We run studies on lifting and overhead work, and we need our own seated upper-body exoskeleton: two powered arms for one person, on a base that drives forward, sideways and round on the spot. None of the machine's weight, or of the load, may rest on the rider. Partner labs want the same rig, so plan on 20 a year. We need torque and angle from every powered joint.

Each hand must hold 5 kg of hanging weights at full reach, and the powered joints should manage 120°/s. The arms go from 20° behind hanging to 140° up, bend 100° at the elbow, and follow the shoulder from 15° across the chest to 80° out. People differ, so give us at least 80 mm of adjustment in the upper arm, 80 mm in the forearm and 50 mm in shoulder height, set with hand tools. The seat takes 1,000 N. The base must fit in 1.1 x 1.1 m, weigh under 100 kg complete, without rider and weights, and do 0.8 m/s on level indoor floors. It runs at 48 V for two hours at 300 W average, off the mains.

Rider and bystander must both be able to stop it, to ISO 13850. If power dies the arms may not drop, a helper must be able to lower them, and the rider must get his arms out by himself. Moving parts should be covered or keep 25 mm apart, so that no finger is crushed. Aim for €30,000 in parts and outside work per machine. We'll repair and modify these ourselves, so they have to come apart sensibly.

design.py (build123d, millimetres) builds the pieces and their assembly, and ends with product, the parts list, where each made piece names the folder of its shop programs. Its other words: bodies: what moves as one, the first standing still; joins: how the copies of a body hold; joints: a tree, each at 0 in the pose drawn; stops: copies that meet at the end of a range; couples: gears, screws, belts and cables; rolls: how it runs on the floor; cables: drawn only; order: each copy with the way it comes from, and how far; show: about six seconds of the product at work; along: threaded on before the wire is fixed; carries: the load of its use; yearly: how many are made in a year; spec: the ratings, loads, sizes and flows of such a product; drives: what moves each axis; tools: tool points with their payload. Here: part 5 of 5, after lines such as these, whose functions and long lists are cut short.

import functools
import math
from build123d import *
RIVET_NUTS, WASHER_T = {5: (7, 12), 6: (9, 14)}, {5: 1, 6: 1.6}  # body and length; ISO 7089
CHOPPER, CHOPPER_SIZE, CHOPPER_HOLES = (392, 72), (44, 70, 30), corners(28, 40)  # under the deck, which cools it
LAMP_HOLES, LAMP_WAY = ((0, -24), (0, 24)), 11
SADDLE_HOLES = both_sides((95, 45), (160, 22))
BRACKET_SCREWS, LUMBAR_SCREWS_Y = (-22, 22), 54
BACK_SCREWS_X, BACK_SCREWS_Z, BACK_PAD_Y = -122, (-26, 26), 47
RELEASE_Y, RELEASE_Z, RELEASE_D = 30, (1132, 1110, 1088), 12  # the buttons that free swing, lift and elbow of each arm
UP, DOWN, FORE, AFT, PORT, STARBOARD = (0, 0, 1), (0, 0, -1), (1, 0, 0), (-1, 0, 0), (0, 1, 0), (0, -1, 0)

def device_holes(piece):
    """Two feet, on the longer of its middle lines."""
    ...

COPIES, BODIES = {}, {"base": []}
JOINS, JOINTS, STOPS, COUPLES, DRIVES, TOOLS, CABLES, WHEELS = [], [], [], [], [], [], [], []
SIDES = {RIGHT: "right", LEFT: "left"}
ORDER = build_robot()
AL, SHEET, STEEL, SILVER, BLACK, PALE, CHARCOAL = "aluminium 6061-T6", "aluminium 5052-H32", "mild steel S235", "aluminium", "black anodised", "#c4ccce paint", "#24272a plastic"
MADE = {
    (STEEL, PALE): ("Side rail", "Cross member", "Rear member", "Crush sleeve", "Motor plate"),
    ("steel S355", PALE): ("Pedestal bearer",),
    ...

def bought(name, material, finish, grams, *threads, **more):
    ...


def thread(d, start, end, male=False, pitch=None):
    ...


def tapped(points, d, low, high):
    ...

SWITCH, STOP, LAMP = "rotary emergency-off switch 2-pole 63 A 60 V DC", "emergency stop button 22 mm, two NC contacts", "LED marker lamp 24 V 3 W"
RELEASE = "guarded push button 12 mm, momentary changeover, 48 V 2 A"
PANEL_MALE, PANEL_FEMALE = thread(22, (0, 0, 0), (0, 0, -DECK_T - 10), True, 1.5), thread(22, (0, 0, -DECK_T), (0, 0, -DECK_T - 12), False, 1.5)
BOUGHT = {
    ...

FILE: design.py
    **{piece: bought(name, material, finish, grams, *tapped(device_holes(piece), 5, 0, 10)) for piece, name, material, finish, grams in (
        ("Base controller", "base controller 24 V 5 W with CAN and radio remote", "PC-ABS", "grey plastic", 220),
        ("Converter", "potted DC-DC converter 48 V to 24 V, 60 W", "aluminium", SILVER, 260),
        ("Branch fuses", "fuse block 58 V with seven fuses (two 20 A, four 15 A, one 10 A) and bus terminals", "PA6", "white plastic", 170),
        ("Precharge relay", "precharge relay 24 V coil with 47 ohm 25 W resistor", "PA6", "grey plastic", 50),
        ("Contactor", "sealed contactor 48 V DC 100 A with mirror contact, 24 V coil with diode", "PA6", "grey plastic", 190),
        ("Fuse holder", "bolt-down fuse holder 58 V with fuses 60 A and 5 A and a return stud", "PA6", "white plastic", 90))},
    "Brake chopper": bought("brake chopper 56 V with 50 W resistor", "aluminium", SILVER, 200, *tapped(CHOPPER_HOLES, 5, 0, 10)),
    "Cable clip": bought("screw-on cable clip for a 5 mm cable", "PA6", "black plastic", 4, *tapped([(0, 0)], 5, 0, 10)),
    "Safety relay": bought("two-channel safety relay 24 V with cross-fault detection, feedback loop and manual reset", "PA6", "yellow plastic", 190),
    "Terminal block": bought("double-level terminal strip 16-pole 32 A", "PA6", "grey plastic", 90),
    "Distribution block": bought("distribution block with 4 poles for 32 A and 26 for signals", "PA6", "grey plastic", 70),
    "Release supply": bought("brake release supply 48 V 0.3 A with its own LiFePO4 cell 3.2 V 1.5 Ah, protection board, thermistor, fuse and 24 V charger", "PC-ABS", "grey plastic", 75),
    "Release button": bought(RELEASE, "PA6", "black plastic", 5, thread(RELEASE_D, (0, 0, 0), (0, 0, -10), True, 1)),
    "Release button nut": bought(RELEASE, "brass", "steel", 1.5, thread(RELEASE_D, (0, 0, 0), (0, 0, 3), False, 1)),
    "Motion controller": bought("motion controller 24 V 6 W, three CAN ports", "aluminium", "black paint", 240),
    "Main switch block": bought(SWITCH, "PA6", "grey plastic", 150, PANEL_FEMALE),
    "Main switch plate": bought(SWITCH, "PA6", "#d9a514 plastic", 35, PANEL_MALE),
    "Main switch knob": bought(SWITCH, "PA6", "#a51c24 plastic", 25),
    "Stop button contacts": bought(STOP, "PA6", "grey plastic", 35, PANEL_FEMALE),
    "Stop button": bought(STOP, "PA6", "#b81c30 plastic", 35, PANEL_MALE),
    "Grip stop button": bought("emergency stop button 16 mm, two NC contacts", "PA6", "#b81c30 plastic", 15, thread(16, (0, 0, 0), (0, 0, -9), True, 1)),
    "Lamp": bought(LAMP, "aluminium", "#1a1660 paint", 110, *tapped(LAMP_HOLES, 5, 0, 10)),
    "Lamp lens": bought(LAMP, "PC", "#5a5cff plastic", 3),
    "Handle": bought("bridge handle, 150 centres", "PA6", "black plastic", 40),
    "Saddle": bought("saddle seat 250 x 270, covered foam on a steel pan", "steel", "black fabric", 1100, *tapped(SADDLE_HOLES, 8, 0, 14)),
    **{name: bought("upholstered support pad 140 x 130 with two M6 inserts", "plywood", "black fabric", 180, *[thread(6, (0, side * y, 0), (14, side * y, 0)) for side in SIDES])
       for name, y in (("Lumbar pad", LUMBAR_SCREWS_Y), ("Back pad", BACK_PAD_Y))},
    **{f"Rivet nut M{d}": bought(f"rivet nut M{d} with a flush head", "steel", "zinc steel", long / 5, thread(d, (0, 0, 0), (0, 0, -long))) for d, (_, long) in RIVET_NUTS.items()},
    "Lamp bush": bought("press-in bush for a 3 mm cable in an 11 mm hole", "rubber", "black rubber", 0.7),
    "Column bush": bought("press-in cable bush for a 25 mm hole", "rubber", "black rubber", 1),
    "Cable bush": bought("press-in cable bush for a 13 mm hole", "rubber", "black rubber", 0.7),
    "Purple kettlebell": bought("kettlebell 3 kg with a webbing loop", "cast iron", "#5d3f86 plastic", 3000, prop=True),
    "Green kettlebell": bought("kettlebell 2 kg with a webbing loop", "cast iron", "#4cb866 plastic", 2000, prop=True),
    **{name: bought(f"kettlebell {kg} kg with a webbing loop", "steel", "blackened steel", 10, prop=True) for name, kg in (("Green thimble", 2), ("Purple thimble", 3))},
    **{name: bought(f"kettlebell {kg} kg with a webbing loop", "fabric", "black fabric", grams, prop=True) for name, kg, grams in (("Short loop", 2, 6), ("Middle loop", 3, 7), ("Long loop", 3, 12))},
}
PIECES = {**{name: {"folder": name.lower().replace(" ", "_"), "material": material, "finish": finish} for (material, finish), names in MADE.items() for name in names}, **BOUGHT}


def holding(**arms):
    """Blade, swing, lift and elbow of each arm, with its loads hanging plumb."""
    move = {}
    for word, (blade, swing, lift, elbow) in arms.items():
        move |= {f"{word} blade": blade, f"{word} swing": swing, f"{word} lift": lift, f"{word} elbow": elbow}
        move |= {name: -lift - elbow for name in BODIES if name.startswith(word) and name.endswith("hook")}
    return move


# 48 V, 50 A rated: battery, emergency-off switch, 60 A fuse and two contactors in series, all on 10 mm2 cores; the precharge relay fills the drivers through 47 ohm before the second closes.
# Behind them lie seven fuses: 10 A for the brake chopper (2 x 0.75 mm2, 5 mm), 15 A for each wheel motor (6 mm cables, with CAN; 10 A at peak), 20 A for each arm (13 A rated, 22 A for seconds).
# The arms' branches go in one cable (4 x 2.5 mm2, 10 mm) by an M20 gland, the hip terminals and the column to the distribution block; the motion controller takes 24 V, CAN and the plungers' sensors (2 mm) from there.
# 24 V, 2.5 A: the converter takes 48 V by the 5 A fuse, ahead of the contactors; it feeds safety relay, coils, both controllers, lamps, driver logic, sensors and the release supply's charger.
# A second cable (9 x 0.34 mm2, 8 mm) goes the same way with 24 V, CAN, the stop loops and RUN; the battery reports to both controllers by a cable each; a 5 mm cable on its own 10 A fuse charges it.
# Each 7 mm trunk (three 0.75 mm2 cores each for 48 V and return, on three pins each; 24 V, CAN pair, RUN) runs through the swing, lift and elbow driver boards; each board has a FREE core of its own.
# Each driver board feeds its stator (3 mm lead) and brake (2 mm), and reads its encoder board, encoder head (2 mm each), strain gauges and, in the lift drive, the length sensor (1 mm each).
# Stop: two loops of the safety relay, each out and back, run in series through the rear button (4 mm) and both grip buttons (3 mm); in the trunks they are screened, have plugs of their own and touch no board.
# The relay drops both contactors, whose mirror contacts it watches, and RUN, the 48 V from which the gate drivers of motors and brakes are fed; all brakes then close. The remote resets it.
# FREE: the release supply makes 48 V from its own cell, so it works after emergency-off and with a flat battery. The six buttons' changeover contacts are chained: only one joint is freed at a time.
# On that joint's board FREE turns on one transistor, which both shorts the motor's windings and sinks the brake's current: no brake lifts without the damping. RUN holds that transistor off.
# With 0.12 N m/A, 1 ohm and 151:1 the largest load, 53 N m, drives 2.9 A and sinks at 13 deg/s, 0.17 m/s at the grip, the gear's friction left out. The rider frees himself by tearing the cuff straps open.
# The base controller ramps the wheels at 1.5 m/s2 at most; with a rider and both loads overhead the base tips at 4.3.
# A trunk is loose ETFE cores in a braid (six of 1.55 mm, seven of 0.9, two screened pairs of 2.3: 6.9 in all), which twist in the 11 mm hollow axes; their contacts go into the plugs after threading.
product = {
    "name": "Seated upper-body powered exoskeleton on a mecanum base",
    "yearly": 20,
    "pieces": PIECES,
    "bodies": BODIES,
    "joins": JOINS,
    "joints": JOINTS,
    "stops": STOPS,
    "couples": COUPLES,
    "drives": DRIVES,
    "tools": TOOLS,
    "rolls": {"along": FORE, "wheels": WHEELS},  # mecanum wheels also drive it sideways and turn it on the spot
    "cables": CABLES,
    "order": ORDER,
    "carries": [{"on": ["Saddle-1"], "newtons": 1000}],
    "spec": {"grams": 85000, "volts": 48, "watts": 300, "run_hours": 2},
    "show": [
        {"move": holding(right=(-15, 10, -75, 55), left=(-10, -24, 20, 30)), "seconds": 1.5},
        {"move": {**holding(right=(-40, 5, -20, -10), left=(10, -47, 60, 10)), "roll": 250}, "seconds": 1.5},
        {"move": holding(right=(-6, 24, -97, 50), left=(-25, -33, 95, 25)), "seconds": 1.5},
        {"move": {**holding(right=(0, 0, 0, 0), left=(0, 0, 0, 0)), "roll": 0}, "seconds": 1.5},
    ],
}
